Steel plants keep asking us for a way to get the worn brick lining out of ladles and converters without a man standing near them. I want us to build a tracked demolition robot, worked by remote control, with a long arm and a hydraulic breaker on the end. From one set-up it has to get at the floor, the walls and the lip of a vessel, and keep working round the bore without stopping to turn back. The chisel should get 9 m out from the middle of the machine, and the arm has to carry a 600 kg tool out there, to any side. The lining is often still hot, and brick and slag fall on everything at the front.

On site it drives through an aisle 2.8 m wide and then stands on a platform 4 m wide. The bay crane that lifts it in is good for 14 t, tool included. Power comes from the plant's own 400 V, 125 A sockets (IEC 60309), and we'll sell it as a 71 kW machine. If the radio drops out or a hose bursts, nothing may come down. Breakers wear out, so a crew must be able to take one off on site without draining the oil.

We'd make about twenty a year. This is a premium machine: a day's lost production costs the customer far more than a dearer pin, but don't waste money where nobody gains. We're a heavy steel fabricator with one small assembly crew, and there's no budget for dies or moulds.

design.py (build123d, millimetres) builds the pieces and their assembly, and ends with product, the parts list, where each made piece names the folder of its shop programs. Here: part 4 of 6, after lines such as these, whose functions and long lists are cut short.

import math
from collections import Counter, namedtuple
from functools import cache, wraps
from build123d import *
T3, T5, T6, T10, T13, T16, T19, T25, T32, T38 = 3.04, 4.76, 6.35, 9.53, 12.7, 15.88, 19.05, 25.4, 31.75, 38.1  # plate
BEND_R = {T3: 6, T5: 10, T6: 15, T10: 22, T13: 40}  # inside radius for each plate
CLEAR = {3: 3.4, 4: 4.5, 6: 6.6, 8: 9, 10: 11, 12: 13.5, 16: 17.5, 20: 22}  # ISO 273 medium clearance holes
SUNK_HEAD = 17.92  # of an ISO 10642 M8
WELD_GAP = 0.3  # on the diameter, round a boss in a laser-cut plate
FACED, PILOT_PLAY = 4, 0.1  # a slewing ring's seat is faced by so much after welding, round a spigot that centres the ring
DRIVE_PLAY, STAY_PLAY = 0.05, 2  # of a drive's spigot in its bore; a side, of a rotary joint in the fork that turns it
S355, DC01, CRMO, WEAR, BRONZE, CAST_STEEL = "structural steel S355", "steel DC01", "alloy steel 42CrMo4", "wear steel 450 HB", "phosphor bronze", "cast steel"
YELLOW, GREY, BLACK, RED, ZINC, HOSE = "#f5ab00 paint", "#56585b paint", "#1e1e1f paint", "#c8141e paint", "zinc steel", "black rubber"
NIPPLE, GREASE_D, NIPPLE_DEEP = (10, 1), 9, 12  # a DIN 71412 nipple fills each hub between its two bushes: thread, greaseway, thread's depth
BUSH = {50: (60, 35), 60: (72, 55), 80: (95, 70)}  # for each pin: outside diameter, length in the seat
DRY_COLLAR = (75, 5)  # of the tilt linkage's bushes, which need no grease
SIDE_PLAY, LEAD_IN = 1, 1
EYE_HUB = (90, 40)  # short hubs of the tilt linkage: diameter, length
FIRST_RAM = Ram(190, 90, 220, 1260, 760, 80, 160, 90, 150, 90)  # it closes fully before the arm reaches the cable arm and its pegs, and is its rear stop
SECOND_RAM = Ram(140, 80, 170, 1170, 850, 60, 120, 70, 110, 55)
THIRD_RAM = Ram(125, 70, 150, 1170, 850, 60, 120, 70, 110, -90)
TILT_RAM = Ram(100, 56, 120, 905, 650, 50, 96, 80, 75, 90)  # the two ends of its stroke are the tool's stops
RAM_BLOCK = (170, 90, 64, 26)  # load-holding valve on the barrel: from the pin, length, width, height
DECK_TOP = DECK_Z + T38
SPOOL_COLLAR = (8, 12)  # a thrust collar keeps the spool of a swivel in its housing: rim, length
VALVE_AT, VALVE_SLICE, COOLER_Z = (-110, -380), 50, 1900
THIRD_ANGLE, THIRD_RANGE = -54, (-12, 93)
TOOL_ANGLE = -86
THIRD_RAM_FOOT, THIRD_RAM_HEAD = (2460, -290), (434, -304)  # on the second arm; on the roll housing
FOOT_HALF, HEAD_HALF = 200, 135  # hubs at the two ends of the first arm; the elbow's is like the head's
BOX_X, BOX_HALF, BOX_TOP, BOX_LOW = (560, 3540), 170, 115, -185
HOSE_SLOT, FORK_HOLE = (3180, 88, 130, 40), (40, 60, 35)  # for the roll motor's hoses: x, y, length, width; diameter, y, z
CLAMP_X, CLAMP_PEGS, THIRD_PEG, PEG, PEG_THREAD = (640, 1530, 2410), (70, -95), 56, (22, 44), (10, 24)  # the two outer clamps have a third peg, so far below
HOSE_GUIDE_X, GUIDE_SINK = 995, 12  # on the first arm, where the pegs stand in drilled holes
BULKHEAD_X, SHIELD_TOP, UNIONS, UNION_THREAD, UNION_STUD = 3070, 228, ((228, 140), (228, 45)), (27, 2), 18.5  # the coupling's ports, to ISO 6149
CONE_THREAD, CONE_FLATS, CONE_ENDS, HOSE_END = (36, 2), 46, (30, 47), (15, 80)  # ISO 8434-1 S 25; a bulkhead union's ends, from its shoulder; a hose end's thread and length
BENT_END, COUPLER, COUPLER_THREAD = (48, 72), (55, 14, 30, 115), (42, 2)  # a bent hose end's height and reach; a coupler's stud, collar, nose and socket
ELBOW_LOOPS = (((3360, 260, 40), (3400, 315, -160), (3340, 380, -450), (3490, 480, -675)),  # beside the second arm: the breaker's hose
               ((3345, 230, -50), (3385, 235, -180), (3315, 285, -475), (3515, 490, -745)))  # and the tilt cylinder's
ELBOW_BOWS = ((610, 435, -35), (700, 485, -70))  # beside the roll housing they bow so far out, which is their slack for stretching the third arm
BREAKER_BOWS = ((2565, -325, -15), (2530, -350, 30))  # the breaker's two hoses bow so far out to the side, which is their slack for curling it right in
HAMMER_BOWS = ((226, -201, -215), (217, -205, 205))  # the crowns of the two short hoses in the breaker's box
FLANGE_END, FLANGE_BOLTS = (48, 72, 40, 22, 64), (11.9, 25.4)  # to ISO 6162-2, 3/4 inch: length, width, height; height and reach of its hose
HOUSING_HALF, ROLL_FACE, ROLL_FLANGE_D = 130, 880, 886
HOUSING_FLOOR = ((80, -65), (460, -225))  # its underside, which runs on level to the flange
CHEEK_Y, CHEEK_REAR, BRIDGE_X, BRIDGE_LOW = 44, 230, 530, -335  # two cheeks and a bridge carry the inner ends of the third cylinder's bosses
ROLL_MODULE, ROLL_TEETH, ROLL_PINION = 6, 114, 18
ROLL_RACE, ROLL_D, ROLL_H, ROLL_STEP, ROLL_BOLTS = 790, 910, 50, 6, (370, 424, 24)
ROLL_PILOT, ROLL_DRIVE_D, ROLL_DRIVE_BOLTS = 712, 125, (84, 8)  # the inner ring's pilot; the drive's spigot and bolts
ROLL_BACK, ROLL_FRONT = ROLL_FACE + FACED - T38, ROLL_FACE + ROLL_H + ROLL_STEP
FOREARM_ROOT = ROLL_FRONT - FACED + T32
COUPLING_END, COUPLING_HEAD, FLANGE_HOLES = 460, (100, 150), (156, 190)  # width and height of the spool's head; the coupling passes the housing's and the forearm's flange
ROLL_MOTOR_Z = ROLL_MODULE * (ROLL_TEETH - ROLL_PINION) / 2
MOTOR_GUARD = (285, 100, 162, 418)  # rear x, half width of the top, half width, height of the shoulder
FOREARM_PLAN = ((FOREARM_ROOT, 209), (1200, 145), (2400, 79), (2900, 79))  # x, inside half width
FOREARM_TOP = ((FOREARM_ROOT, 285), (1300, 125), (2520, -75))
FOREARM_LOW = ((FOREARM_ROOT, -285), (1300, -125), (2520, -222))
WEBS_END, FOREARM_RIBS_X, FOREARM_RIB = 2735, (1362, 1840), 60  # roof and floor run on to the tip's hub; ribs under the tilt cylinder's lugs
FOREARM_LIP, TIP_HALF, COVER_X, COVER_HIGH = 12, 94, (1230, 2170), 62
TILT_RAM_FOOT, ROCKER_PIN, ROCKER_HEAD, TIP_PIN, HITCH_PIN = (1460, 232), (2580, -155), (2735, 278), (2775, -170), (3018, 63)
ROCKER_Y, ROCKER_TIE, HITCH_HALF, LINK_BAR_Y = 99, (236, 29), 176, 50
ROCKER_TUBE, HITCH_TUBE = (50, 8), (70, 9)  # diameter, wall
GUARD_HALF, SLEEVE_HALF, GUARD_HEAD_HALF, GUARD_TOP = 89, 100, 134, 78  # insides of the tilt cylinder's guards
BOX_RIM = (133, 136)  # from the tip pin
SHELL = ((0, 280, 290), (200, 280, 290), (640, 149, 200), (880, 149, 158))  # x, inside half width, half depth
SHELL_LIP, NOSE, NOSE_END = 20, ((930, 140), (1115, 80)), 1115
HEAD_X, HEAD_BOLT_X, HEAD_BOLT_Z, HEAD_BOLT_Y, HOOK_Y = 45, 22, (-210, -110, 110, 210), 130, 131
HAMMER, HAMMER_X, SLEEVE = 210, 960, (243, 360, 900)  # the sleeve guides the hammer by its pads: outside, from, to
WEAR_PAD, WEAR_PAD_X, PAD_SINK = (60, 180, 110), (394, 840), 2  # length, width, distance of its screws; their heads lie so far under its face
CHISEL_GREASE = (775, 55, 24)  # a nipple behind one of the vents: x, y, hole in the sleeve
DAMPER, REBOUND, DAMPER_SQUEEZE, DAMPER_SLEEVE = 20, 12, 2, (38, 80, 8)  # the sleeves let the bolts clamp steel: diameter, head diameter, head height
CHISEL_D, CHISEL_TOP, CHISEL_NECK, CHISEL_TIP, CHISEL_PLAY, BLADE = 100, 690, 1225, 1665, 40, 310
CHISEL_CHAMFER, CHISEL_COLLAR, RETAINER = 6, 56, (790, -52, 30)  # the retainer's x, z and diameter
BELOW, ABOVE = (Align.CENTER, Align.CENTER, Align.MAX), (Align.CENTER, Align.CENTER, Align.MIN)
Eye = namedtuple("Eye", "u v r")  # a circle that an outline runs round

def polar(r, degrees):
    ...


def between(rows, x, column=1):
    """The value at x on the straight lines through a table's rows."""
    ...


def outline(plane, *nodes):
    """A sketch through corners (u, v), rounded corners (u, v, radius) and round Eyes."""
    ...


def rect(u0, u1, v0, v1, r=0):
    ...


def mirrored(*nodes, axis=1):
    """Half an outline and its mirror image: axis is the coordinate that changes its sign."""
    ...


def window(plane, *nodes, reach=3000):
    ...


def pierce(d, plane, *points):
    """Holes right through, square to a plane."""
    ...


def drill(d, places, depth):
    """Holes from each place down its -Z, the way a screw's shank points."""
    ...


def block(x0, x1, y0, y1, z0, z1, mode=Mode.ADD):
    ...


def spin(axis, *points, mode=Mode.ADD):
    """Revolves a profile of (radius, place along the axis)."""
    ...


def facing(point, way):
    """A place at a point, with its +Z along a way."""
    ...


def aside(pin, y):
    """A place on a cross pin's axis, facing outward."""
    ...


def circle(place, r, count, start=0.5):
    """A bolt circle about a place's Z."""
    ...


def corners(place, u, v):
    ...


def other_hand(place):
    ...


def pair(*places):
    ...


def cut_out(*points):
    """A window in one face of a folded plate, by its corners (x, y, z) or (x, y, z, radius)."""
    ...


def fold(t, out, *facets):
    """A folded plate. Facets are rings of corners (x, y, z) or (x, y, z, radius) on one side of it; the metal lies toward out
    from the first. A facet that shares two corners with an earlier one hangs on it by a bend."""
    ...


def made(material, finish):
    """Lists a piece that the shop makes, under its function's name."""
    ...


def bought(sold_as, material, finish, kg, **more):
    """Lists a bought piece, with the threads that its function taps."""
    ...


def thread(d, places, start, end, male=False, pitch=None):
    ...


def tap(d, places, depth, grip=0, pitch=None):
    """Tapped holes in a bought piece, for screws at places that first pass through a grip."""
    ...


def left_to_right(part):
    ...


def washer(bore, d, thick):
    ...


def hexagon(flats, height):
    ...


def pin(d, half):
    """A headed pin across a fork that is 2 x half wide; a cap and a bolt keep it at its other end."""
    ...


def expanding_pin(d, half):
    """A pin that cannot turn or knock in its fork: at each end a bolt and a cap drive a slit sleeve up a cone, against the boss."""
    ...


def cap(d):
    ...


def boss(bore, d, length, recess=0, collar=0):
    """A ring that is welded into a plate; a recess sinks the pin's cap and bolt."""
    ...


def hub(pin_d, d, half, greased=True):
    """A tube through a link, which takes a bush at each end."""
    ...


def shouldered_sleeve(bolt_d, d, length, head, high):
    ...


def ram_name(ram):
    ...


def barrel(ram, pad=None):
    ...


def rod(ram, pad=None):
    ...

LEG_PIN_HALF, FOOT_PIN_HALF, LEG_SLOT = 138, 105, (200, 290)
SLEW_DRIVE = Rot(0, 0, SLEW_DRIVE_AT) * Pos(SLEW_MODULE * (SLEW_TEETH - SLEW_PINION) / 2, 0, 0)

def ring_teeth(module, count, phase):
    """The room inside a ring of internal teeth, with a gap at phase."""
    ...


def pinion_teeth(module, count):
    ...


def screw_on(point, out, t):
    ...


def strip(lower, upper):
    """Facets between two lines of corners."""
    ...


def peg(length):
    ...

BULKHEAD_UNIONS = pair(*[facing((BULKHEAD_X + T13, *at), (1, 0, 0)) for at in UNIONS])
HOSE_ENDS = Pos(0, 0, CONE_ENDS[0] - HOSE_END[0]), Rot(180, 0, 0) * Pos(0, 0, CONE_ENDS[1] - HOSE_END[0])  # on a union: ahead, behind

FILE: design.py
@bought("lock nut M36 x 2 for a bulkhead union, 46 across flats", ZINC, "chrome", 0.06)
def make_bulkhead_nut():
    with BuildPart() as p:
        hexagon(CONE_FLATS, 9)
        tap(CONE_THREAD[0], [Pos(0, 0, 9)], 9, pitch=CONE_THREAD[1])
    return p.part


@bought("hose end S 25: swivel nut M36 x 2, cone with O-ring and crimped ferrule, 400 bar", ZINC, "chrome", 0.4)
def make_hose_end():
    grip, length = HOSE_END
    with BuildPart() as p:
        spin("Z", (0, 0), (15, 0), (15, 30), (22, 30), (22, length - 5), (20, length), (0, length))
        hexagon(CONE_FLATS, 24)
        pierce(20, Plane.XY, (0, 0))
        tap(CONE_THREAD[0], [Rot(180, 0, 0)], grip, pitch=CONE_THREAD[1])
    return p.part


FLANGE_SCREWS = corners(Pos(0, 0, FLANGE_END[2]), *FLANGE_BOLTS)


@bought("90 degree flange hose end, ISO 6162-2 3/4 inch, with O-ring and crimped ferrule, 420 bar", ZINC, "chrome", 1.0)
def make_flange_hose_end():
    """Its four screws face the way it is put on, so it needs no room for a spanner."""
    length, width, high, up, reach = FLANGE_END
    with BuildPart() as p:
        extrude(outline(Plane.XY, *rect(-length / 2, length / 2, -width / 2, width / 2, 10)), high)
        with Locations(facing((reach, 0, up), (1, 0, 0))):
            Cylinder(17, reach, align=BELOW)
            Cylinder(9, reach + 9, align=BELOW, mode=Mode.SUBTRACT)
        drill(18, [Pos(0, 0, up)], up)
        drill(CLEAR[10], FLANGE_SCREWS, high)
    return p.part


def flange_ports(ports):
    """In a bought piece, for flange hose ends."""
    drill(18, ports, 20)
    tap(10, [port * screw for port in ports for screw in FLANGE_SCREWS], 20, FLANGE_END[2])


@bought("90 degree hose end S 25: swivel nut M36 x 2, cone with O-ring and crimped ferrule, 400 bar", ZINC, "chrome", 0.5)
def make_bent_hose_end():
    grip, (up, reach) = HOSE_END[0], BENT_END
    with BuildPart() as p:
        with BuildLine(Plane.XZ) as bend:
            FilletPolyline((0, 0), (0, up), (reach, up), radius=20)
        with BuildSketch():
            Circle(13)
        sweep(path=bend.wire())
        hexagon(CONE_FLATS, 24)
        with Locations(facing((reach, 0, up), (1, 0, 0))):
            Cylinder(18, 40, align=BELOW)
        with BuildSketch():
            Circle(9)
        sweep(path=bend.wire(), mode=Mode.SUBTRACT)
        tap(CONE_THREAD[0], [Rot(180, 0, 0)], grip, pitch=CONE_THREAD[1])
    return p.part


@bought("flat-face screw coupler, size 19, self-sealing, 420 bar, 150 l/min: the plug, with a bulkhead stud S 25", ZINC, "chrome", 0.7)
def make_coupler_plug():
    (d, pitch), (stud, collar, nose, _) = COUPLER_THREAD, COUPLER
    with BuildPart() as p:
        spin("Z", (0, -stud), (CONE_THREAD[0] / 2, -stud), (CONE_THREAD[0] / 2, 0), (d / 2, 0), (d / 2, collar + nose), (0, collar + nose))
        hexagon(CONE_FLATS, collar)
        pierce(18, Plane.XY, (0, 0))
        thread(CONE_THREAD[0], [Pos()], 0, stud, male=True, pitch=CONE_THREAD[1])
        thread(d, [Pos()], -collar - nose, -collar, male=True, pitch=pitch)
    return p.part


@bought("flat-face screw coupler, size 19, self-sealing, 420 bar, 150 l/min: the socket, crimped to its hose", ZINC, "chrome", 0.9)
def make_coupler_socket():
    # Its body and the sleeve that screws on are drawn as one piece, open
    (d, pitch), (_, _, nose, length) = COUPLER_THREAD, COUPLER
    with BuildPart() as p:
        spin("Z", (0, 0), (25, 0), (25, 55), (20, 62), (20, length - 4), (18, length), (0, length))
        hexagon(50, 22)
        pierce(18, Plane.XY, (0, 0))
        tap(d, [Rot(180, 0, 0)], nose - 4, pitch=pitch)
    return p.part


# ==== Roll housing, from the elbow pin: X along the roll axis

HOUSING_IN, ROLL_RIM, GUARD_ROOF = HOUSING_HALF - T19, ROLL_FLANGE_D / 2, ROLL_FLANGE_D / 2 + T25
ROLL_MID, ROLL_BORE, COUPLING_SEAT = (ROLL_BACK + ROLL_FACE) / 2, ROLL_RACE + 0.3, ROLL_FACE + FACED
ROLL_OUTER_BOLTS = circle(facing((ROLL_BACK, 0, 0), (-1, 0, 0)), ROLL_BOLTS[1], ROLL_BOLTS[2], 0)
ROLL_INNER_BOLTS = circle(facing((FOREARM_ROOT, 0, 0), (1, 0, 0)), ROLL_BOLTS[0], ROLL_BOLTS[2], 0)
ROLL_MOTOR = Pos(0, 0, ROLL_MOTOR_Z)
ROLL_MOTOR_SCREWS = circle(facing((ROLL_BACK - 18, 0, 0), (-1, 0, 0)), *ROLL_DRIVE_BOLTS)
COUPLING_SCREWS = circle(facing((COUPLING_SEAT + 14, 0, 0), (1, 0, 0)), 94, 4)
COUPLING_PORTS = [aside((x, 0), 70) for x in (COUPLING_END + 70, COUPLING_END + 160)]
SPOOL_PORT_X, SPOOL_PORT_Z = FOREARM_ROOT + 106, 38  # behind the forearm's root covers: the tilt cylinder's two on the left, the breaker's on the right
SPOOL_PORTS = pair(*[aside((SPOOL_PORT_X, s * SPOOL_PORT_Z), COUPLING_HEAD[0] / 2) for s in (-1, 1)])
ROLL_NIPPLES = [Rot(a, 0, 0) * aside((ROLL_FACE + 28, 0), ROLL_D / 2) for a in (-22.5, 22.5)]  # for the raceway
ROLL_GEAR_NIPPLE = facing((ROLL_BACK, ROLL_MODULE * ROLL_TEETH / 2, 0), (-1, 0, 0))
BAND_GAP, BAND_FROM, BAND_PLAY = 13, 790, 0.5  # degrees left open to each side under the motor's guard; the band's rear edge; play round the flange
BAND_R = ROLL_RIM + BAND_PLAY
BAND_SCREWS = [Rot(-a, 0, 0) * Pos(ROLL_MID, 0, BAND_R + T3) for a in (25, 70, 115, 160)]
GUARD_FRONT_SCREWS = [Pos(ROLL_MID, y, GUARD_ROOF + T5) for y in (-43, 43)]
GUARD_PEG = aside((MOTOR_GUARD[0] + 40, 238), MOTOR_GUARD[2])
ROLL_RING = "slewing ring 910 x 56, four-point ball bearing with lip seals, internal teeth module 6 x 114"
ROLL_GEAR = "roll drive: orbital motor 250 cm3, spring-applied brake, shock valves, planetary reducer 4:1, pinion module 6 x 18"
COUPLING = "rotary oil coupling, 4 passages, 250 bar"


@made(S355, YELLOW)
def make_housing_side():
    with BuildPart() as p:
        extrude(outline(Plane.XZ, Eye(0, 0, 104), (270, -140, 200), Eye(*THIRD_RAM_HEAD, 85), (640, -325, 300), (ROLL_BACK, -335), (ROLL_BACK, 320), (290, 285, 200)), T19 / 2, both=True)
        pierce(140 + WELD_GAP, Plane.XZ, (0, 0))
        pierce(110 + WELD_GAP, Plane.XZ, THIRD_RAM_HEAD)
        window(Plane.XZ, *rect(COUPLING_END + 10, COUPLING_END + 240, -62, 62, 55))
    return p.part


def housing_web(out, *rows):
    with BuildPart() as p:
        fold(T13, out, *[mirrored((a[0], HOUSING_IN, a[1]), (b[0], HOUSING_IN, b[1])) for a, b in zip(rows, rows[1:])])
    return p.part


@made(S355, YELLOW)
def make_housing_roof():
    return housing_web((0, 0, -1), (70, 80), (300, 180), (ROLL_BACK, 180))


@made(S355, YELLOW)
def make_housing_floor():
    return housing_web((0, 0, 1), *HOUSING_FLOOR, (ROLL_BACK, HOUSING_FLOOR[1][1]))


@made(S355, YELLOW)
def make_housing_cheek():
    """With the housing's side it holds a boss at both ends, so that the cylinder's force doesn't twist it."""
    knee = HOUSING_FLOOR[1]
    with BuildPart() as p:
        extrude(outline(Plane.XZ, (CHEEK_REAR, between(HOUSING_FLOOR, CHEEK_REAR)), (*knee, BEND_R[T13] + T13), (BRIDGE_X, knee[1]), (BRIDGE_X, BRIDGE_LOW), Eye(*THIRD_RAM_HEAD, 85), (CHEEK_REAR - 6, between(HOUSING_FLOOR, CHEEK_REAR) - 14)), T19 / 2, both=True)
        pierce(110 + WELD_GAP, Plane.XZ, THIRD_RAM_HEAD)
    return p.part


@made(S355, YELLOW)
def make_housing_bridge():
    with BuildPart() as p:
        block(BRIDGE_X, BRIDGE_X + T19, -HOUSING_IN, HOUSING_IN, BRIDGE_LOW, HOUSING_FLOOR[1][1])
    return p.part


@made(S355, YELLOW)
def make_housing_gusset():
    with BuildPart() as p:
        extrude(outline(Plane.XY, (330, HOUSING_HALF), (ROLL_BACK, HOUSING_HALF), (ROLL_BACK, 335), (330, HOUSING_HALF + 14)), T16 / 2, both=True)
    return p.part


FLANGE_RIM_THREADS = ((8, 22, BAND_SCREWS + [other_hand(s) for s in BAND_SCREWS], T3 + BAND_PLAY), (12, 36, GUARD_FRONT_SCREWS, T5 + T25))  # thread, depth, screws, their grip


def housing_flange_blank(bore):
    with BuildPart() as p:
        spin("X", *rect(FLANGE_HOLES[0] / 2, ROLL_RIM, ROLL_BACK, COUPLING_SEAT))
        pierce(bore, Plane.YZ, (0, ROLL_MOTOR_Z))
        drill(CLEAR[16], ROLL_OUTER_BOLTS, T38)
        drill(12, [ROLL_MOTOR * s for s in ROLL_MOTOR_SCREWS] + COUPLING_SCREWS, 60)
        drill(NIPPLE[0], [ROLL_GEAR_NIPPLE], T38)
    return p.part


@made(S355, YELLOW)
def make_housing_flange():
    """The outer ring's seat and spigot and the drive's bore are cut in one holding, which sets the gears' centres."""
    with BuildPart() as p:
        add(housing_flange_blank(ROLL_DRIVE_D))
        spin("X", *rect((ROLL_BORE - PILOT_PLAY) / 2, ROLL_D, ROLL_FACE, COUPLING_SEAT), mode=Mode.SUBTRACT)
        for d, depth, screws, grip in FLANGE_RIM_THREADS:
            drill(d, screws, grip + depth)
    return p.part


@made(S355, YELLOW)
def make_elbow_hub():
    return hub(80, 140, HEAD_HALF)


@made(S355, YELLOW)
def make_third_ram_boss():
    return boss(60, 110, LEG_PIN_HALF - THIRD_RAM.width / 2 - SIDE_PLAY)


@made(S355, YELLOW)
def make_guard_peg():
    return peg(MOTOR_GUARD[2] - HOUSING_HALF)


@made(DC01, YELLOW)
def make_roll_band():
    with BuildPart() as p:
        revolve(outline(Plane.XZ.rotated((-BAND_GAP, 0, 0)), *rect(BAND_FROM, ROLL_FACE - 1, BAND_R, BAND_R + T3)), -Axis.X, 360 - 2 * BAND_GAP)
        drill(CLEAR[8], [s * Pos(0, 0, 1) for s in BAND_SCREWS + [other_hand(s) for s in BAND_SCREWS]], 10)
    return p.part


@made(S355, YELLOW)
def make_motor_guard():
    rear, top, half, knee = MOTOR_GUARD
    front, notch = ROLL_FACE + 6, BAND_FROM - 15
    slant = lambda s: [(rear, s * top, GUARD_ROOF), (front, s * top, GUARD_ROOF), (front, s * (top + 10), GUARD_ROOF - (GUARD_ROOF - knee) * 10 / (half - top)), (notch, s * half, knee), (rear, s * half, knee)]
    side = lambda s: [(rear, s * half, knee), (notch, s * half, knee), *[(x, s * half, z, 20) for x, z in ((notch, 340), (560, 322), (400, 205), (rear, 205))]]
    with BuildPart() as p:
        fold(T5, (0, 0, 1), mirrored((rear, top, GUARD_ROOF), (front, top, GUARD_ROOF)), slant(1), slant(-1), side(1), side(-1))
        drill(CLEAR[12], GUARD_FRONT_SCREWS, T5)
        pierce(CLEAR[10], Plane.XZ, (GUARD_PEG.position.X, GUARD_PEG.position.Z))
    return p.part


@made(S355, YELLOW)
def make_motor_guard_back():
    rear, top, half, knee = MOTOR_GUARD
    with BuildPart() as p:
        extrude(outline(Plane.YZ.offset(rear + 4), *mirrored((half, 300), (half, knee, 12), (top, GUARD_ROOF, 12), axis=0)), T5)
    return p.part


def guard_foot_blank():
    with BuildPart() as p:
        extrude(outline(Plane.YZ.offset(ROLL_MID - T32 / 2), *rect(-70, 70, ROLL_RIM - 20, GUARD_ROOF)), T32)
        pierce(ROLL_FLANGE_D, Plane.YZ, (0, 0))
    return p.part


@made(S355, YELLOW)
def make_motor_guard_foot():
    with BuildPart() as p:
        add(guard_foot_blank())
        drill(CLEAR[12], GUARD_FRONT_SCREWS, 50)
    return p.part


@bought(ROLL_RING, "42CrMo4", "#e4e4e6 paint", 58)
def make_roll_outer_ring():
    r, x = ROLL_BORE / 2, ROLL_FACE
    with BuildPart() as p:
        spin("X", (r, x + LEAD_IN), (r + LEAD_IN, x), (ROLL_D / 2, x, 3), (ROLL_D / 2, x + ROLL_H, 5), (r, x + ROLL_H), (r, x + 36), (r - 8, x + 28), (r, x + 20))
        tap(16, ROLL_OUTER_BOLTS, 36, ROLL_FACE - ROLL_BACK)
        tap(NIPPLE[0], ROLL_NIPPLES, NIPPLE_DEEP, pitch=NIPPLE[1])
    return p.part


@bought(ROLL_RING, "42CrMo4", "steel", 45)
def make_roll_inner_ring():
    r, pilot, x, x0, x1 = ROLL_RACE / 2, ROLL_PILOT / 2, ROLL_FACE, ROLL_FACE + ROLL_STEP, ROLL_FRONT
    with BuildPart() as p:
        spin("X", (0, x0), (r, x0), (r, x + 20), (r - 8, x + 28), (r, x + 36), (r, x1), (pilot + LEAD_IN, x1), (pilot, x1 - LEAD_IN), (pilot, x1 - FACED - 1), (0, x1 - FACED - 1))
        extrude(Plane.YZ * ring_teeth(ROLL_MODULE, ROLL_TEETH, 90), FOREARM_ROOT, dir=(1, 0, 0), mode=Mode.SUBTRACT)
        tap(16, ROLL_INNER_BOLTS, 32, FOREARM_ROOT - ROLL_FRONT)
    return p.part


@bought(ROLL_GEAR, "ductile iron", BLACK, 42)
def make_roll_drive():
    x, r = ROLL_BACK, (ROLL_DRIVE_D - DRIVE_PLAY) / 2
    with BuildPart() as p:
        spin("X", (0, x - 400), (58, x - 400), (58, x - 260), (66, x - 250), (66, x - 18), (100, x - 18), (100, x), (r, x), (r, ROLL_FACE - 2), (r - 2, ROLL_FACE), (25.05, ROLL_FACE), (25.05, x - 80), (0, x - 80))
        block(x - 390, x - 280, -18, 18, 50, 100)  # shock valves
        drill(CLEAR[12], ROLL_MOTOR_SCREWS, 18)
    return p.part


@bought(ROLL_GEAR, "steel", "steel", 5)
def make_roll_pinion():
    x = ROLL_FACE + ROLL_STEP
    with BuildPart() as p:
        spin("X", (0, ROLL_BACK - 79.5), (25, ROLL_BACK - 79.5), (25, ROLL_FACE + 0.5), (40, ROLL_FACE + 0.5), (40, x + 1), (0, x + 1))
        extrude(Plane.YZ.offset(x) * Rot(0, 0, 90) * pinion_teeth(ROLL_MODULE, ROLL_PINION), ROLL_H - FACED - 2, dir=(1, 0, 0))
    return p.part


@bought(COUPLING, "ductile iron", BLACK, 32)
def make_coupling_housing():
    with BuildPart() as p:
        spin("X", (0, COUPLING_END), (76, COUPLING_END), (76, COUPLING_SEAT), (112, COUPLING_SEAT), (112, COUPLING_SEAT + 14), (40.05, COUPLING_SEAT + 14), (40.05, COUPLING_END + 25), (0, COUPLING_END + 25))
        spin("X", *rect(0, 40.5 + SPOOL_COLLAR[0], COUPLING_END + 25, COUPLING_END + 25.1 + SPOOL_COLLAR[1]), mode=Mode.SUBTRACT)
        for hand in (1, -1):
            block(COUPLING_END, COUPLING_END + 220, hand * 70, hand * 80, -40, 40, Mode.SUBTRACT)
        drill(CLEAR[12], COUPLING_SCREWS, 14)
        tap(UNION_THREAD[0], COUPLING_PORTS + [other_hand(s) for s in COUPLING_PORTS], UNION_STUD + 3.5, pitch=UNION_THREAD[1])
    return p.part

@bought(COUPLING, "steel", "steel", 31)
def make_coupling_spool():
    y, z = (size / 2 for size in COUPLING_HEAD)
    with BuildPart() as p:
        spin("X", (0, COUPLING_END + 25.5), (40, COUPLING_END + 25.5), (40, COUPLING_SEAT + 14.5), (48, COUPLING_SEAT + 14.5), (48, FOREARM_ROOT + 10), (0, FOREARM_ROOT + 10))
        spin("X", *rect(0, 40 + SPOOL_COLLAR[0], COUPLING_END + 25.5, COUPLING_END + 25 + SPOOL_COLLAR[1]))
        block(FOREARM_ROOT + 5, SPOOL_PORT_X + 30, -y, y, -z, z)
        flange_ports(SPOOL_PORTS)
    return p.part


# ==== Forearm, from the elbow pin


def on_forearm(x, z, *r):
    return (x, between(FOREARM_PLAN, x), z, *r)


def forearm_place(x, z, dx=1, dz=0):
    """A place on the outside of the forearm's left plate, its X toward (dx, dz)."""
    here, ahead = Vector(on_forearm(x, z)), Vector(on_forearm(x + 1, z + dz / dx))
    out = Vector(here.Y - ahead.Y, 1, 0).normalized()
    return Plane(here + out * T13, ahead - here, out).location


DRY_GAP = SIDE_PLAY + DRY_COLLAR[1]  # between a hub of the tilt linkage and its neighbour
EYE_Y, ROCKER_HUB_HALF = TILT_RAM.width / 2 + DRY_GAP, ROCKER_Y - DRY_GAP
ROCKER_EYE_Y = EYE_Y + EYE_HUB[1] + DRY_GAP
HOSE_COVER_FALL = 102
HOSE_COVER = forearm_place(COVER_X[0], 0, COVER_X[1] - COVER_X[0], -HOSE_COVER_FALL)
HOSE_COVER_L, HOSE_COVER_HALF = COVER_X[1] - COVER_X[0], 52
HOSE_COVER_SCREWS = [Pos(x, y, T3) for x in (230, 570, 900) for y in (-HOSE_COVER_HALF - 26, HOSE_COVER_HALF + 26)]
ROOT_COVER = forearm_place(FOREARM_ROOT + 125, 0)
ROOT_COVER_SCREWS = corners(Pos(0, 0, T3), 62, 105)


def forearm_flange_blank():
    with BuildPart() as p:
        spin("X", *rect(FLANGE_HOLES[1] / 2, ROLL_RACE / 2 - 1, FOREARM_ROOT - T32, FOREARM_ROOT))
        drill(CLEAR[16], ROLL_INNER_BOLTS, T32)
    return p.part


@made(S355, YELLOW)
def make_forearm_flange():
    with BuildPart() as p:
        add(forearm_flange_blank())
        spin("X", *rect((ROLL_PILOT - PILOT_PLAY) / 2, ROLL_D, ROLL_FRONT - FACED, ROLL_FRONT), mode=Mode.SUBTRACT)
    return p.part


@made(S355, YELLOW)
def make_coupling_stay():
    """Two of these are a loose fork about the spool's head, so that the slewing ring's play doesn't load the coupling."""
    with BuildPart() as p:
        extrude(outline(Plane.XZ, *mirrored((FOREARM_ROOT, 150), (FOREARM_ROOT + 70, COUPLING_HEAD[1] / 2, 20))), T13 / 2, both=True)
    return p.part


@made(S355, YELLOW)
def make_forearm_side_left():
    top, low = (lambda x, *r, rows=rows, lip=lip: on_forearm(x, between(rows, x) + lip, *r) for rows, lip in ((FOREARM_TOP, FOREARM_LIP), (FOREARM_LOW, -FOREARM_LIP)))
    (x0, _), (x1, _), (x2, _), _ = FOREARM_PLAN
    waist, end, (x, z) = FOREARM_TOP[1][0], FOREARM_TOP[2][0], TIP_PIN
    with BuildPart() as p:
        fold(T13, (0, 1, 0), [top(x1), low(x1), low(waist, 350), low(x2), top(x2), top(waist, 350)], [top(x0), low(x0), low(x1), top(x1)],
             [top(x2), low(x2), low(end, 300), on_forearm(x + 76, z - 76, 70), on_forearm(x + 76, z + 70, 70)])
        pierce(95 + WELD_GAP, Plane.XZ, ROCKER_PIN)
        pierce(110 + WELD_GAP, Plane.XZ, TIP_PIN)
        window(Plane(ROOT_COVER), *rect(-55, 55, -88, 88, 25), reach=20)
        window(Plane(HOSE_COVER), *rect(80, 330, -46, 46, 25), reach=20)
        drill(8, [HOSE_COVER * s for s in HOSE_COVER_SCREWS] + [ROOT_COVER * s for s in ROOT_COVER_SCREWS], 25)
    return p.part


@made(S355, YELLOW)
def make_forearm_side_right():
    return left_to_right(make_forearm_side_left())


def forearm_web(rows, out):
    edge = lambda x: (x, between(FOREARM_PLAN, x) - 0.2, between(rows, x))
    root, waist, end = rows[0][0] + 4.2, rows[1][0], WEBS_END
    with BuildPart() as p:
        fold(T10, out, mirrored(edge(waist), edge(FOREARM_PLAN[2][0]), edge(end)), mirrored(edge(root), edge(FOREARM_PLAN[1][0]), edge(waist)))
    return p.part


@made(S355, YELLOW)
def make_forearm_roof():
    with BuildPart() as p:
        add(forearm_web(FOREARM_TOP, (0, 0, -1)))
        cut_out(*[(x, y, between(FOREARM_TOP, x), 15) for x, y in rect(1560, 1720, -50, 50)])  # for the tilt cylinder's hoses
    return p.part


@made(S355, YELLOW)
def make_forearm_floor():
    return forearm_web(FOREARM_LOW, (0, 0, 1))


def forearm_rib(x):
    """Across the forearm under its roof; x is its front face."""
    half, top = between(FOREARM_PLAN, x) - 0.05, between(FOREARM_TOP, x) - T10 * math.hypot(1, between(FOREARM_TOP, x) - between(FOREARM_TOP, x + 1)) - 0.05
    with BuildPart() as p:
        extrude(outline(Plane.YZ.offset(x - T16), *rect(-half, half, top - FOREARM_RIB, top, 8)), T16)
    return p.part


@made(S355, YELLOW)
def make_rear_forearm_rib():
    return forearm_rib(FOREARM_RIBS_X[0])


@made(S355, YELLOW)
def make_front_forearm_rib():
    return forearm_rib(FOREARM_RIBS_X[1])


@made(S355, YELLOW)
def make_tilt_ram_lug():
    foot = lambda x, up=0: (x, between(FOREARM_TOP, x) + up)
    with BuildPart() as p:
        extrude(outline(Plane.XZ, foot(1340), foot(1850), foot(1850, 12), (*foot(1560, 45), 120), Eye(*TILT_RAM_FOOT, 63), foot(1340, 15)), T19 / 2, both=True)
        pierce(EYE_HUB[0] + WELD_GAP, Plane.XZ, TILT_RAM_FOOT)
    return p.part


@made(S355, YELLOW)
def make_eye_hub():
    return boss(BUSH[50][0], *EYE_HUB)


@made(S355, YELLOW)
def make_rocker_hub():
    return hub(50, 95, ROCKER_HUB_HALF, greased=False)


@made(S355, YELLOW)
def make_tip_hub():
    return hub(60, 110, TIP_HALF)


@made(DC01, YELLOW)
def make_hose_cover():
    half, length = HOSE_COVER_HALF, HOSE_COVER_L
    line = [(-half - 42, 0), (-half, 0), (-half, COVER_HIGH), (half, COVER_HIGH), (half, 0), (half + 42, 0)]
    with BuildPart() as p:
        fold(T3, (0, 0, 1), *strip([(60 * (z > 0), y, z) for y, z in line], [(length, y, z) for y, z in line]))
        drill(CLEAR[8], HOSE_COVER_SCREWS, T3)
    return p.part


@made(DC01, YELLOW)
def make_root_cover():
    with BuildPart() as p:
        extrude(outline(Plane.XY, *rect(-82, 82, -125, 125, 15)), T3)
        drill(CLEAR[8], ROOT_COVER_SCREWS, T3)
    return p.part


# ==== Tilt linkage

ROCKER_L, LINK_L, HITCH_L = math.dist(ROCKER_PIN, ROCKER_HEAD), math.dist(ROCKER_HEAD, HITCH_PIN), math.dist(TIP_PIN, HITCH_PIN)
GUARD_PAD, SLEEVE_PAD, SLEEVE_TOP = 70, 58, GUARD_TOP + SLEEVE_HALF - GUARD_HALF
GUARD_REST = 740  # a second screw holds the guard on the barrel, under the sleeve
SLEEVE_TAIL, SLEEVE_STEP, SLEEVE_LOW = -790, (-290, -250), -50
SLEEVE_STEP_AT = Pos(SLEEVE_STEP[0], SLEEVE_HALF + T5, SLEEVE_LOW) * Rot(0, 0, math.degrees(math.atan2(GUARD_HEAD_HALF - SLEEVE_HALF - T5, SLEEVE_STEP[1] - SLEEVE_STEP[0])))
SLIDE_BUTTON = (24, SLEEVE_HALF - GUARD_HALF - T5 - 0.3)  # diameter, height
SLIDE_BUTTONS = pair(Pos(SLEEVE_TAIL + 16, 55, SLEEVE_TOP) * Rot(180, 0, 0), facing((SLEEVE_TAIL + 16, SLEEVE_HALF, -20), (0, -1, 0)))


def tilt_at(length):
    """How far the tool has tilted from its pose when its cylinder has a length."""
    bearing = lambda a, b: math.degrees(math.atan2(b[1] - a[1], b[0] - a[0]))
    corner = lambda a, b, opposite: math.degrees(math.acos((a * a + b * b - opposite * opposite) / (2 * a * b)))
    turn = bearing(ROCKER_PIN, TILT_RAM_FOOT) - corner(ROCKER_L, math.dist(ROCKER_PIN, TILT_RAM_FOOT), length)
    head = tuple(Vector(ROCKER_PIN) + polar(ROCKER_L, turn))[:2]
    return bearing(TIP_PIN, head) - corner(HITCH_L, math.dist(TIP_PIN, head), LINK_L) - bearing(TIP_PIN, HITCH_PIN)


TILT_RANGE = tuple(round(tilt_at(length), 2) for length in (TILT_RAM.closed + TILT_RAM.stroke, TILT_RAM.closed))


@bought(ram_name(TILT_RAM), "steel", BLACK, 27)
def make_tilt_barrel():
    return barrel(TILT_RAM, GUARD_PAD)


@bought(ram_name(TILT_RAM), "steel, hard chromed", "chrome", 20)
def make_tilt_rod():
    return rod(TILT_RAM, SLEEVE_PAD)


@made(S355, BLACK)
def make_tilt_guard():
    y, z, end = GUARD_HALF, GUARD_TOP, 800
    side = lambda y: [(-20, y, z), (end, y, z), (end, y, -46, 10), (75, y, -46, 20), (45, y, -62, 30), (-62, y, -62, 55), (-62, y, 30, 40)]
    with BuildPart() as p:
        fold(T5, (0, 0, 1), mirrored((-20, y, z), (end, y, z)), side(y), side(-y))
        pierce(50.2, Plane.XZ, (0, 0))
        pierce(CLEAR[10], Plane.XY, (GUARD_PAD, 0))
        pierce(CLEAR[8], Plane.XY, (GUARD_REST, 0))
        window(Plane.XY, *rect(0, 46, -12, 12, 8))
    return p.part


@made(S355, BLACK)
def make_tilt_sleeve():
    y, wide, z, tail, (step, head), low, nose = SLEEVE_HALF, GUARD_HEAD_HALF, SLEEVE_TOP, SLEEVE_TAIL, SLEEVE_STEP, SLEEVE_LOW, 30
    side = lambda y: [(tail, y, z), (step, y, z), (step, y, low), (tail, y, low, 10)]
    cheek = lambda y: [(head, y, z), (nose, y, z), (62, y, 20, 60), (62, y, -62, 55), (-50, y, -62, 60), (head, y, low)]
    relief = [(step, y - 20, z, 4.5), (step + 10, y - 20, z, 4.5), (step + 10, y + 5, z)]
    with BuildPart() as p:
        fold(T5, (0, 0, 1), mirrored((tail, y, z), (step, y, z), *relief, (head, wide - 12, z), (head, wide, z), (nose, wide, z)), side(y), side(-y), cheek(wide), cheek(-wide))
        pierce(50.2, Plane.XZ, (0, 0))
        pierce(CLEAR[10], Plane.XY, (-SLEEVE_PAD, 0))
        drill(8, SLIDE_BUTTONS, T5)
    return p.part


@made(S355, BLACK)
def make_tilt_sleeve_step():
    """Welded between the sleeve's side and its wider cheek, so that the channel runs through."""
    with BuildPart() as p:
        Box(math.hypot(SLEEVE_STEP[1] - SLEEVE_STEP[0], GUARD_HEAD_HALF - SLEEVE_HALF - T5), T5, SLEEVE_TOP - BEND_R[T5] - SLEEVE_LOW, align=(Align.MIN, Align.CENTER, Align.MIN))
    return p.part


@bought("slide button, PA6, head 24 x 6 on an M8 stud with a locking patch", "PA6", "black plastic", 0.004)
def make_slide_button():
    """Four carry the sleeve's tail on the guard."""
    d, high = SLIDE_BUTTON
    with BuildPart() as p:
        spin("Z", (0, -T5), (4, -T5), (4, 0), (d / 2, 0), (d / 2, high - 2), (d / 2 - 2, high), (0, high))
        thread(8, [Pos()], 0, T5, male=True)
    return p.part


@made(CRMO, ZINC)
def make_tilt_foot_pin():
    return pin(50, GUARD_HALF + T5)


@made(CRMO, ZINC)
def make_tilt_head_pin():
    return pin(50, GUARD_HEAD_HALF + T5)


@made(S355, YELLOW)
def make_rocker():
    """Its arch clears the hitch's eye with the breaker curled right in."""
    with BuildPart() as p:
        extrude(outline(Plane.XZ, Eye(0, 0, 68), (0.42 * ROCKER_L, 12, 400), Eye(ROCKER_L, 0, 64), (0.5 * ROCKER_L, 98, 600)), T19 / 2, both=True)
        pierce(85 + WELD_GAP, Plane.XZ, (0, 0))
        pierce(EYE_HUB[0] + WELD_GAP, Plane.XZ, (ROCKER_L, 0))
    return p.part


def tie(d, wall):
    with BuildPart() as p:
        spin("Y", *rect(d / 2 - wall, d / 2, -ROCKER_Y, ROCKER_Y))
    return p.part


@made(S355, YELLOW)
def make_rocker_tie():
    return tie(*ROCKER_TUBE)


@made(S355, YELLOW)
def make_rocker_boss():
    return boss(50, 85, 32)


@made(CRMO, ZINC)
def make_rocker_pin():
    return expanding_pin(50, ROCKER_Y + 32)


@made(S355, YELLOW)
def make_link_bar():
    with BuildPart() as p:
        extrude(outline(Plane.XZ, *mirrored(Eye(0, 0, 62), (85, 42, 80), (LINK_L - 95, 42, 80), Eye(LINK_L, 0, 70))), T19 / 2, both=True)
        pierce(EYE_HUB[0] + WELD_GAP, Plane.XZ, (0, 0))
        pierce(110 + WELD_GAP, Plane.XZ, (LINK_L, 0))
    return p.part


@made(S355, YELLOW)
def make_link_web():
    with BuildPart() as p:
        block(80, LINK_L - 70, -LINK_BAR_Y, LINK_BAR_Y, 20, 20 + T13)
        pierce(21, Plane.XY, (LINK_L - 105, 0))
    return p.part


# ==== Hitch, from the tip pin: X toward its front pin

LOCK_AT, LOCK_D = (185, -20), 50
HITCH_COLLAR = 120


@made(S355, BLACK)
def make_hitch_plate():
    with BuildPart() as p:
        extrude(outline(Plane.XZ, Eye(0, 0, 68), Eye(HITCH_L, 0, 68)), T19 / 2, both=True)
        pierce(100 + WELD_GAP, Plane.XZ, (0, 0), (HITCH_L, 0))
        pierce(LOCK_D + 1, Plane.XZ, LOCK_AT)
    return p.part


@made(S355, BLACK)
def make_hitch_tie():
    return tie(*HITCH_TUBE)


@made(S355, BLACK)
def make_hitch_boss():
    """Its collar lies between the hitch's plate and the breaker's hook, and keeps the breaker in the middle."""
    with BuildPart() as p:
        add(boss(60, 100, HITCH_HALF - ROCKER_Y))
        spin("Z", *rect(40, HITCH_COLLAR / 2, ROCKER_Y + T19 - HITCH_HALF, HOOK_Y - SIDE_PLAY - HITCH_HALF))
    return p.part


@made(CRMO, ZINC)
def make_hitch_pin():
    return expanding_pin(60, HITCH_HALF)


@made(CRMO, RED)
def make_lock_pin():
    return pin(LOCK_D, HOOK_Y + 2 * T19)


@made(S355, RED)
def make_lock_pin_cap():
    return cap(LOCK_D)


# ==== Breaker, from the rim of its box: X along the chisel, Z toward the front

HITCH_TURN = math.degrees(math.atan2(HITCH_PIN[1] - TIP_PIN[1], HITCH_PIN[0] - TIP_PIN[0]))
HITCH_IN_TOOL = Pos(-BOX_RIM[0], 0, -BOX_RIM[1]) * Rot(0, TOOL_ANGLE - THIRD_ANGLE - HITCH_TURN, 0)
HEAD_HALF_Y, HEAD_HALF_Z, HAMMER_TOP = SHELL[0][1] - 0.4, SHELL[0][2] - SHELL_LIP - T10 - 0.4, HEAD_X + T25 + DAMPER - DAMPER_SQUEEZE
SIDE_BOLTS = [aside((HEAD_BOLT_X, z), SHELL[0][1] + T10) for z in HEAD_BOLT_Z]
END_BOLTS = [Pos(HEAD_BOLT_X, y, SHELL[0][2] - SHELL_LIP) for y in (-HEAD_BOLT_Y, HEAD_BOLT_Y)]
REBOUND_TOP = HEAD_X - REBOUND + DAMPER_SQUEEZE
HAMMER_BOLTS = corners(facing((REBOUND_TOP - DAMPER_SLEEVE[2], 0, 0), (-1, 0, 0)), 70, 70)
WEAR_PADS = [Rot(90 * k, 0, 0) * Pos(x, 0, HAMMER / 2) for k in range(4) for x in WEAR_PAD_X]
WEAR_PAD_SCREWS = [Pos(0, s * WEAR_PAD[2] / 2, T10 - PAD_SINK) for s in (1, -1)]
CHISEL_NIPPLE = facing((*CHISEL_GREASE[:2], 5 - HAMMER / 2), (0, 0, -1))
HATCH = screw_on((330, between(SHELL, 330), -28), (SHELL[1][1] - SHELL[2][1], SHELL[2][0] - SHELL[1][0], 0), T10)
HATCH_SCREWS = [Pos(x, y, T5) for x, y in mirrored((-80, 92), (22, 96), (92, 0))]
PORT_BLOCK = (320, -165, (-54, -2))  # on the hammer, behind the right hatch: x, y, and z of both ports
HAMMER_PORTS = [aside((PORT_BLOCK[0], z), PORT_BLOCK[1]) * Rot(0, 0, turn) for z, turn in zip(PORT_BLOCK[2], (-90, 90))]
COUPLERS = [facing((HEAD_X, -220, z), (-1, 0, 0)) * Rot(0, 0, turn) for z, turn in ((-48, 180), (32, 0))]
COUPLER_SOCKET, COUPLER_TAIL = Pos(0, 0, COUPLER[1] + 4), Rot(180, 0, 0) * Pos(0, 0, COUPLER[0] - HOSE_END[0])  # on a plug: outside, inside
HAMMER_NAME = "hydraulic hammer, 400 kg class: percussion cylinder with distributor valve, 1 kJ, 250 bar, 100 l/min, with greased tool bushes for a 100 mm chisel"


@made(WEAR, BLACK)
def make_hook_plate():
    """Two of these, welded together, make each hook."""
    at = lambda u, v, *r: (*tuple((HITCH_IN_TOOL * Pos(u, 0, v)).position)[::2], *r)
    seat, front, (lock, _) = 50.25, HITCH_L, LOCK_AT
    with BuildPart() as p:
        extrude(outline(Plane.XZ, (HEAD_X, -225), Eye(*at(0, 0), 96), at(16, 102, 12), at(16, 0), at(lock - 70, -seat - 8, 12), Eye(*at(*LOCK_AT), 48), at(front - 80, 0, 20), at(front + 84, 0, 10), (-4, HEAD_HALF_Z - 6), (-4, HEAD_HALF_Z - T19 - 3, 4), (HEAD_X, HEAD_HALF_Z - T19 - 3)), T19 / 2, both=True)
        window(Plane.XZ, Eye(*at(0, 0), seat), at(lock - 80, -seat), at(lock - 80, seat + 4))  # the hook
        window(Plane.XZ, Eye(*at(front, 0), seat), at(front - seat - 14, 100), at(front + seat + 14, 100))  # the saddle
        pierce(LOCK_D + 0.4, Plane.XZ, at(*LOCK_AT))
    return p.part


@made(S355, BLACK)
def make_head_plate():
    with BuildPart() as p:
        extrude(outline(Plane.YZ.offset(HEAD_X), *rect(-HEAD_HALF_Y, HEAD_HALF_Y, -HEAD_HALF_Z, HEAD_HALF_Z, 10)), T25)
        drill(CONE_THREAD[0] + 2, COUPLERS, T25)
        drill(DAMPER_SLEEVE[0] + 4, HAMMER_BOLTS, 80)
    return p.part


def head_bar(half, holes):
    with BuildPart() as p:
        extrude(outline(Plane.XY, *rect(0, HEAD_X, -half, half)), -T19)
        pierce(16, Plane.XY, *[(HEAD_BOLT_X, y) for y in holes])
    return p.part


@made(S355, BLACK)
def make_head_side_bar():
    return head_bar(HEAD_HALF_Z - 12, HEAD_BOLT_Z)


@made(S355, BLACK)
def make_head_end_bar():
    return head_bar(HEAD_BOLT_Y + 24, (-HEAD_BOLT_Y, HEAD_BOLT_Y))


@made("rubber HNBR", "black rubber")
def make_hammer_damper():
    with BuildPart() as p:
        extrude(outline(Plane.YZ.offset(HEAD_X + T25), *rect(-HAMMER / 2, HAMMER / 2, -HAMMER / 2, HAMMER / 2, 15)), DAMPER)
        drill(DAMPER_SLEEVE[0] + 1, HAMMER_BOLTS, 80)
    return p.part


@made("rubber HNBR", "black rubber")
def make_rebound_ring():
    """Under a sleeve's head; it takes the hammer's weight and its blank blows."""
    return washer(DAMPER_SLEEVE[0] + 1, DAMPER_SLEEVE[1], REBOUND)


@made(S355, ZINC)
def make_damper_sleeve():
    d, head, high = DAMPER_SLEEVE
    return shouldered_sleeve(20, d, HAMMER_TOP - REBOUND_TOP, head, high)


def wear_pad_blank():
    length, width, _ = WEAR_PAD
    with BuildPart() as p:
        extrude(outline(Plane.XY, *rect(-length / 2, length / 2, -width / 2, width / 2, 12)), T10)
    return p.part


@bought("sliding plate 180 x 60 x 9.5, bronze with graphite plugs, self-lubricating, countersunk for two M8 screws", "bronze", "bronze", 0.77)
def make_wear_pad():
    with BuildPart() as p:
        add(wear_pad_blank())
        pierce(CLEAR[8], Plane.XY, *[tuple(s.position) for s in WEAR_PAD_SCREWS])
        with Locations(*[s * Pos(0, 0, PAD_SINK) for s in WEAR_PAD_SCREWS]):
            Cone(0, SUNK_HEAD / 2 + PAD_SINK, SUNK_HEAD / 2 + PAD_SINK, align=BELOW, mode=Mode.SUBTRACT)
    return p.part


@bought(HAMMER_NAME, "alloy steel", BLACK, 270)
def make_hammer():
    half, (x, y, (z0, z1)), seat = HAMMER / 2, PORT_BLOCK, CHISEL_TOP - CHISEL_PLAY
    with BuildPart() as p:
        extrude(outline(Plane.YZ.offset(HAMMER_TOP), *rect(-half, half, -half, half, 15)), SLEEVE[2] - HAMMER_TOP)
        spin("X", *rect(0, 85, SLEEVE[2], HAMMER_X))
        block(x - FLANGE_END[1] / 2, x + FLANGE_END[1] / 2, y, -half, z0 - 26, z1 + 26)
        flange_ports(HAMMER_PORTS)
        spin("X", (0, 260), (40, 260), (40, seat), (CHISEL_D / 2 + 0.5, seat), (CHISEL_D / 2 + 0.5, HAMMER_X), (0, HAMMER_X), mode=Mode.SUBTRACT)
        pierce(RETAINER[2] + 0.2, Plane.XZ, RETAINER)
        tap(20, HAMMER_BOLTS, 44, HAMMER_TOP - REBOUND_TOP + DAMPER_SLEEVE[2])
        tap(8, [pad * s for pad in WEAR_PADS for s in WEAR_PAD_SCREWS], 16, T10 - PAD_SINK)
        drill(CHISEL_GREASE[2], [CHISEL_NIPPLE * Pos(0, 0, 5)], 5)
        tap(NIPPLE[0], [CHISEL_NIPPLE], NIPPLE_DEEP, pitch=NIPPLE[1])
    return p.part


@bought(HAMMER_NAME, "alloy steel", "steel", 12)
def make_hammer_piston():
    with BuildPart() as p:
        spin("X", *rect(0, 39.97, 360, CHISEL_TOP - CHISEL_PLAY))
    return p.part


@bought("wide flat chisel for the hammer, shank 100, blade 310, forged and hardened", CRMO, "blackened steel", 58)
def make_chisel():
    r, neck = CHISEL_D / 2, CHISEL_NECK
    x, z, d = RETAINER
    blade = (neck, 0), (neck, CHISEL_COLLAR - 2), (neck + 190, 66, 500), (CHISEL_TIP - 90, BLADE / 2, 10), (CHISEL_TIP, BLADE / 2 - 12), (CHISEL_TIP + 2, 0)
    with BuildPart() as p:
        for offset, mode in ((10, Mode.ADD), (-10, Mode.INTERSECT)):
            revolve(outline(Plane.XY.offset(offset), *blade), Axis((0, 0, offset), (1, 0, 0)), mode=mode)
        spin("X", (0, CHISEL_TOP), (r - CHISEL_CHAMFER, CHISEL_TOP), (r, CHISEL_TOP + CHISEL_CHAMFER), (r, neck - 15), (CHISEL_COLLAR, neck), (42, neck + 130), (0, neck + 130))
        extrude(outline(Plane.XZ, *mirrored((CHISEL_TOP - 10, 70), (neck, 70), (CHISEL_TIP - 50, 16, 100), (CHISEL_TIP + 4, 2))), BLADE, both=True, mode=Mode.INTERSECT)
        window(Plane.XZ, Eye(x + 0.2, z, d / 2 + 0.2), Eye(x + CHISEL_PLAY + 4, z, d / 2 + 0.2))
    return p.part


@made(CRMO, ZINC)
def make_retainer_pin():
    return pin(RETAINER[2], SHELL[-1][1] + T10)


@made(S355, YELLOW)
def make_shell_side_left():
    edge = lambda x, y, z: [(x, y, z), (x, y, -z)]
    rim, knee, waist, low = SHELL
    lower = mirrored(waist, low, (low[0] + 22, low[1], NOSE[0][1]), (NOSE_END, low[1], NOSE[1][1]), axis=2)
    with BuildPart() as p:
        fold(T10, (0, 1, 0), [*edge(*knee), *edge(*waist)[::-1]], [*edge(*rim), *edge(*knee)[::-1]], lower)
        drill(CLEAR[16], SIDE_BOLTS, T10)
        pierce(RETAINER[2] + 6, Plane.XZ, RETAINER)  # the pin moves with the hammer on its damper
        window(Plane(HATCH), *mirrored((-60, 70, 20), (15, 74, 20), (66, 0, 20)), reach=20)
        drill(8, [HATCH * s for s in HATCH_SCREWS], 25)
        pierce(9, Plane.XZ, *mirrored((knee[0] - 32, knee[2] - 42)))
    return p.part


@made(S355, YELLOW)
def make_shell_side_right():
    return left_to_right(make_shell_side_left())


def on_shell_wall(x, y, *r):
    return (x, y, between(SHELL, x, 2) - SHELL_LIP, *r)


@made(S355, YELLOW)
def make_shell_wall():
    rows = [on_shell_wall(x, between(SHELL, x) - (0.4 if x == SHELL[1][0] else 0.05)) for x in (*[row[0] for row in SHELL[:3]], NOSE[0][0] - 6)]
    with BuildPart() as p:
        fold(T10, (0, 0, -1), *[mirrored(a, b) for a, b in zip(rows, rows[1:])])
        drill(CLEAR[16], END_BOLTS, T10)
        window(Plane.XY, *rect(-20, 24, -92, 92, 10))
        pierce(17, Plane.XY, (165, 0))
        for y in (-55, 55):  # vents
            cut_out(*[on_shell_wall(u, v, 11) for u, v in rect(730, 820, y - 12, y + 12)])
    return p.part


@made(WEAR, YELLOW)
def make_nose_plate():
    with BuildPart() as p:
        fold(T16, (0, 0, -1), mirrored(*[(x, SHELL[-1][1], z + 4) for x, z in NOSE]))
    return p.part


@made(WEAR, YELLOW)
def make_mouth_plate():
    with BuildPart() as p:
        extrude(outline(Plane.YZ.offset(NOSE_END), *rect(-SHELL[-1][1] - 3, SHELL[-1][1] + 3, 4 - NOSE[1][1], NOSE[1][1] - 4, 5)), T25)
        pierce(CHISEL_D + 12, Plane.YZ, (0, 0))
    return p.part


@made(S355, YELLOW)
def make_sleeve_half():
    half, (_, x0, x1) = SLEEVE[0] / 2, SLEEVE
    line = [(0, -half), (half, -half), (half, half), (0, half)]
    with BuildPart() as p:
        fold(T6, (0, 0, 1), *strip([(x0, *c) for c in line], [(x1, *c) for c in line]))
        pierce(RETAINER[2] + 6, Plane.XZ, *mirrored(RETAINER[:2]))
        pierce(CHISEL_GREASE[2] + 1, Plane.XY, CHISEL_GREASE)
    return p.part


def sleeve_collar(pad):
    """It stands right behind a ring of wear pads, and hands their load to the box's walls."""
    x, half = pad + T19 / 2, (SLEEVE[0] + WELD_GAP) / 2
    y, z = between(SHELL, x) - 0.05, between(SHELL, x, 2) - SHELL_LIP - T10 * math.hypot(1, between(SHELL, x, 2) - between(SHELL, x + 1, 2)) - 0.05
    with BuildPart() as p:
        extrude(outline(Plane.YZ.offset(x - T19), *rect(-y, y, -z, z, 8)), T19)
        window(Plane.YZ, *rect(-half, half, -half, half, BEND_R[T6] + T6))
    return p.part


@made(S355, YELLOW)
def make_upper_collar():
    return sleeve_collar(WEAR_PAD_X[0])


@made(S355, YELLOW)
def make_lower_collar():
    return sleeve_collar(WEAR_PAD_X[1])


@made(S355, YELLOW)
def make_shell_hatch():
    with BuildPart() as p:
        extrude(outline(Plane.XY, *mirrored((-102, 112, 15), (34, 118, 20), (122, 0, 20))), T5)
        drill(CLEAR[8], HATCH_SCREWS, T5)
    return p.part


# ==== Hoses and cables


def cable(d, *runs, side=1, finish="black rubber"):
    """A hose or cable through runs of points, each run in a frame. A side of -1 mirrors it. The first and last two points
    give the way in which it leaves and arrives; the inner one of each pair is not passed through."""
    marks = [(frames[0].body, point(frames[0], (x, side * y, z))) for frames, *points in runs for x, y, z in points]
    legs = [(b - a).normalized() for (_, a), (_, b) in zip(marks, marks[1:])]
    passed = marks[:1] + marks[2:-2] + marks[-1:]
    spans = [b - a for (_, a), (_, b) in zip(passed, passed[1:])]
    ways = [legs[0], *[(a.normalized() * b.length + b.normalized() * a.length).normalized() for a, b in zip(spans, spans[1:])], legs[-1]]
    return {"d": d, "finish": finish, "through": [[body, numbers(at), numbers(way)] for (body, at), way in zip(passed, ways)]}


def leave(at, way):
    return at, tuple(Vector(at) + way)


def arrive(at, way):
    return tuple(Vector(at) - way), at


def hose_mouth(place, reach, up=0):
    """Where a hose leaves a fitting: along its X if that lies so far up, else along its Z."""
    return [tuple((place * (Pos(d, 0, up) if up else Pos(0, 0, d))).position) for d in (reach, reach + 1)]


def flange_mouth(port):
    return hose_mouth(port, FLANGE_END[4], FLANGE_END[3])


def valve_port(section, k, side=1):
    """On top of the upper valve block; from the rear its sections serve breaker, tilt, roll, the three arms and the slew."""
    return leave((VALVE_AT[0] + VALVE_SLICE * (section - 3), side * (VALVE_AT[1] + 60 * k - 30), DECK_TOP + 150), UP)


def up_the_arm(section, k, side, lane):
    """From the valve block past the first arm's foot, up its flank and along the second arm to its last clamp."""
    x, rise, (first_z, second_z) = VALVE_AT[0] + VALVE_SLICE * (section - 3), 1440 - 30 * section, lane
    wide, bow = 345 + 0.6 * first_z, 1.5 * second_z
    if side < 0:
        over = [(x + 190, 410, rise), (215 - 0.3 * first_z, wide + 45, 1310 + 0.3 * first_z), (440 - 0.3 * first_z, wide + 30, 1235 + 0.6 * first_z), (545 - 0.3 * first_z, wide, 1595)]
    else:
        over = [(x + 130, -330, rise), (150 - 0.6 * first_z, -130, 1350 + first_z), (125 - 0.6 * first_z, 125, 1285 + first_z), (300 - 0.4 * first_z, wide - 25, 1275 + 0.7 * first_z), (425 - first_z, wide, 1470 + 0.4 * first_z)]
    return [(DECK, *valve_port(section, k, side), *over), (FIRST, (670, wide - 90, first_z - 10), (HOSE_GUIDE_X, 210, first_z), (1440, 262, 62 + 0.6 * bow)),
            (SECOND, (80, 284, 0.65 * bow - 35), (350, 246, second_z + 5), *[(x, 194, second_z) for x in (CLAMP_X[0], CLAMP_X[0] + 120, CLAMP_X[1], CLAMP_X[2] - 120, CLAMP_X[2])])]


def arm_hoses(side):
    """The breaker's, the tilt cylinder's and the roll motor's hose on one side."""
    k, hoses = side > 0, []
    ahead, behind = ((BULKHEAD_UNIONS[0] * end * Pos(0, 0, HOSE_END[1])).position.X for end in HOSE_ENDS)
    for section, d, lane, (y, z), port, hanging, bow in zip((0, 1), (38, 32), ((50, 38), (5, -8)), UNIONS, COUPLING_PORTS, ELBOW_LOOPS, ELBOW_BOWS):
        hoses += [cable(d, *up_the_arm(section, k, side, lane), (SECOND, *arrive((behind, y, z), AHEAD)), side=side, finish=HOSE),
                  cable(d, (SECOND, *leave((ahead, y, z), AHEAD), *hanging), (HOUSING, bow, *arrive((port.position.X, 170, 0), RIGHT)), side=side, finish=HOSE)]
    # The roll motor's hose slides in the box and the elbow's fork, and lies over the elbow's hub, where its length hardly changes
    (x, y), (_, fork_y, fork_z), beside_wall = HOSE_SLOT[:2], FORK_HOLE, (92, -62)[k]
    return hoses + [cable(26, *up_the_arm(2, k, side, (-45, -125)), (SECOND, (2720, 205, -160), (2930, 190, -235), (x - 110, y + 24, -238), (x, y, BOX_LOW + T10 / 2), (3690, fork_y, fork_z - 12), (3785, fork_y, fork_z), (3850, fork_y - 4 * k, fork_z + 8)),
                          (HOUSING, (-95, (fork_y + beside_wall) / 2 - 10 * k, -25), (-58, beside_wall + 14 * k, 78), (150, beside_wall, 138), (300, beside_wall, 205), *arrive((ROLL_BACK - 400, 36 - 42 * k, ROLL_MOTOR_Z - 25), AHEAD)), side=side, finish=HOSE)]


def to_block(ram, barrels, k, reach=120):
    """Squarely into the load-holding valve on a barrel."""
    at = lambda out: tuple((Rot(ram.turn, 0, 0) * Pos(RAM_BLOCK[0] + 27 + 36 * k, 0, ram.tube / 2 + RAM_BLOCK[3] + out)).position)
    return barrels, at(reach), at(0)

def cylinder_hoses(k):
    s, (x, y, z) = 2 * k - 1, (SLEW_DRIVE * Pos(40 * k - 20, 105, DECK_TOP + 425)).position
    on_block, into_block = (tuple((Rot(SECOND_RAM.turn, 0, 0) * Pos(0, *at)).position) for at in ((RAM_BLOCK[2] / 2, SECOND_RAM.tube / 2 + 13), (-3, 1)))
    return [
        cable(20, *up_the_arm(3, k, 1, (-15 - 45 * k, -42 - 26 * k)), (SECOND, (2640 - 36 * k, 245, -130 - 10 * k)), to_block(THIRD_RAM, THIRD_RAMS.barrels, 1 - k), finish=HOSE),
        cable(26, (DECK, *valve_port(4, k), (0, -310 + 35 * k, 1420 - 35 * k), (190, -90, 1250), (205, 160, 1225), (390, 380, 1215), (640, 390, 1330 + 30 * k)),
              (SECOND_RAMS.barrels, *[(197 + 36 * k, *at) for at in ((190, 115), (90, 138), (5, 122))], *arrive((197 + 36 * k, *on_block[1:]), into_block)), finish=HOSE),
        cable(26, (DECK, *valve_port(5, k)), to_block(FIRST_RAM, FIRST_RAMS.barrels, 1 - k), finish=HOSE),
        cable(20, (DECK, *valve_port(6, k), (-40, -300 + 20 * k, 1600 - 24 * k), (-310, -150, 1640 - 24 * k), (-340, 110, 1570 - 24 * k), *arrive((x, y, z), (1, 0.3, 0))), finish=HOSE),
        cable(18, (FOREARM, *flange_mouth(SPOOL_PORTS[k]), (1290, 55, 22 * s), (1450, 12 * s, 5), (1610 + 30 * k, -18, 75)), (TILT_RAMS.barrels, *arrive((197 + 36 * k, -73, -32), UP)), finish=HOSE),
        cable(34, (FOREARM, *flange_mouth(SPOOL_PORTS[2 + k]), (1280, -80, -8 + 26 * s), (1440, -138, -23 + 20 * s), (1680, -161, -49 + 20 * s), (COVER_X[1], -135, -HOSE_COVER_FALL + 20 * s), (2300, -165, -92 + 22 * s), BREAKER_BOWS[k]),
              (HEAD, *hose_mouth(COUPLERS[k] * COUPLER_SOCKET, COUPLER[3])[::-1]), finish=HOSE),
        cable(28, (HEAD, *hose_mouth(COUPLERS[k] * COUPLER_TAIL, *BENT_END[::-1]), HAMMER_BOWS[k], *flange_mouth(HAMMER_PORTS[k])[::-1]), finish=HOSE),  # its bow lets the hammer move on its damper
    ]
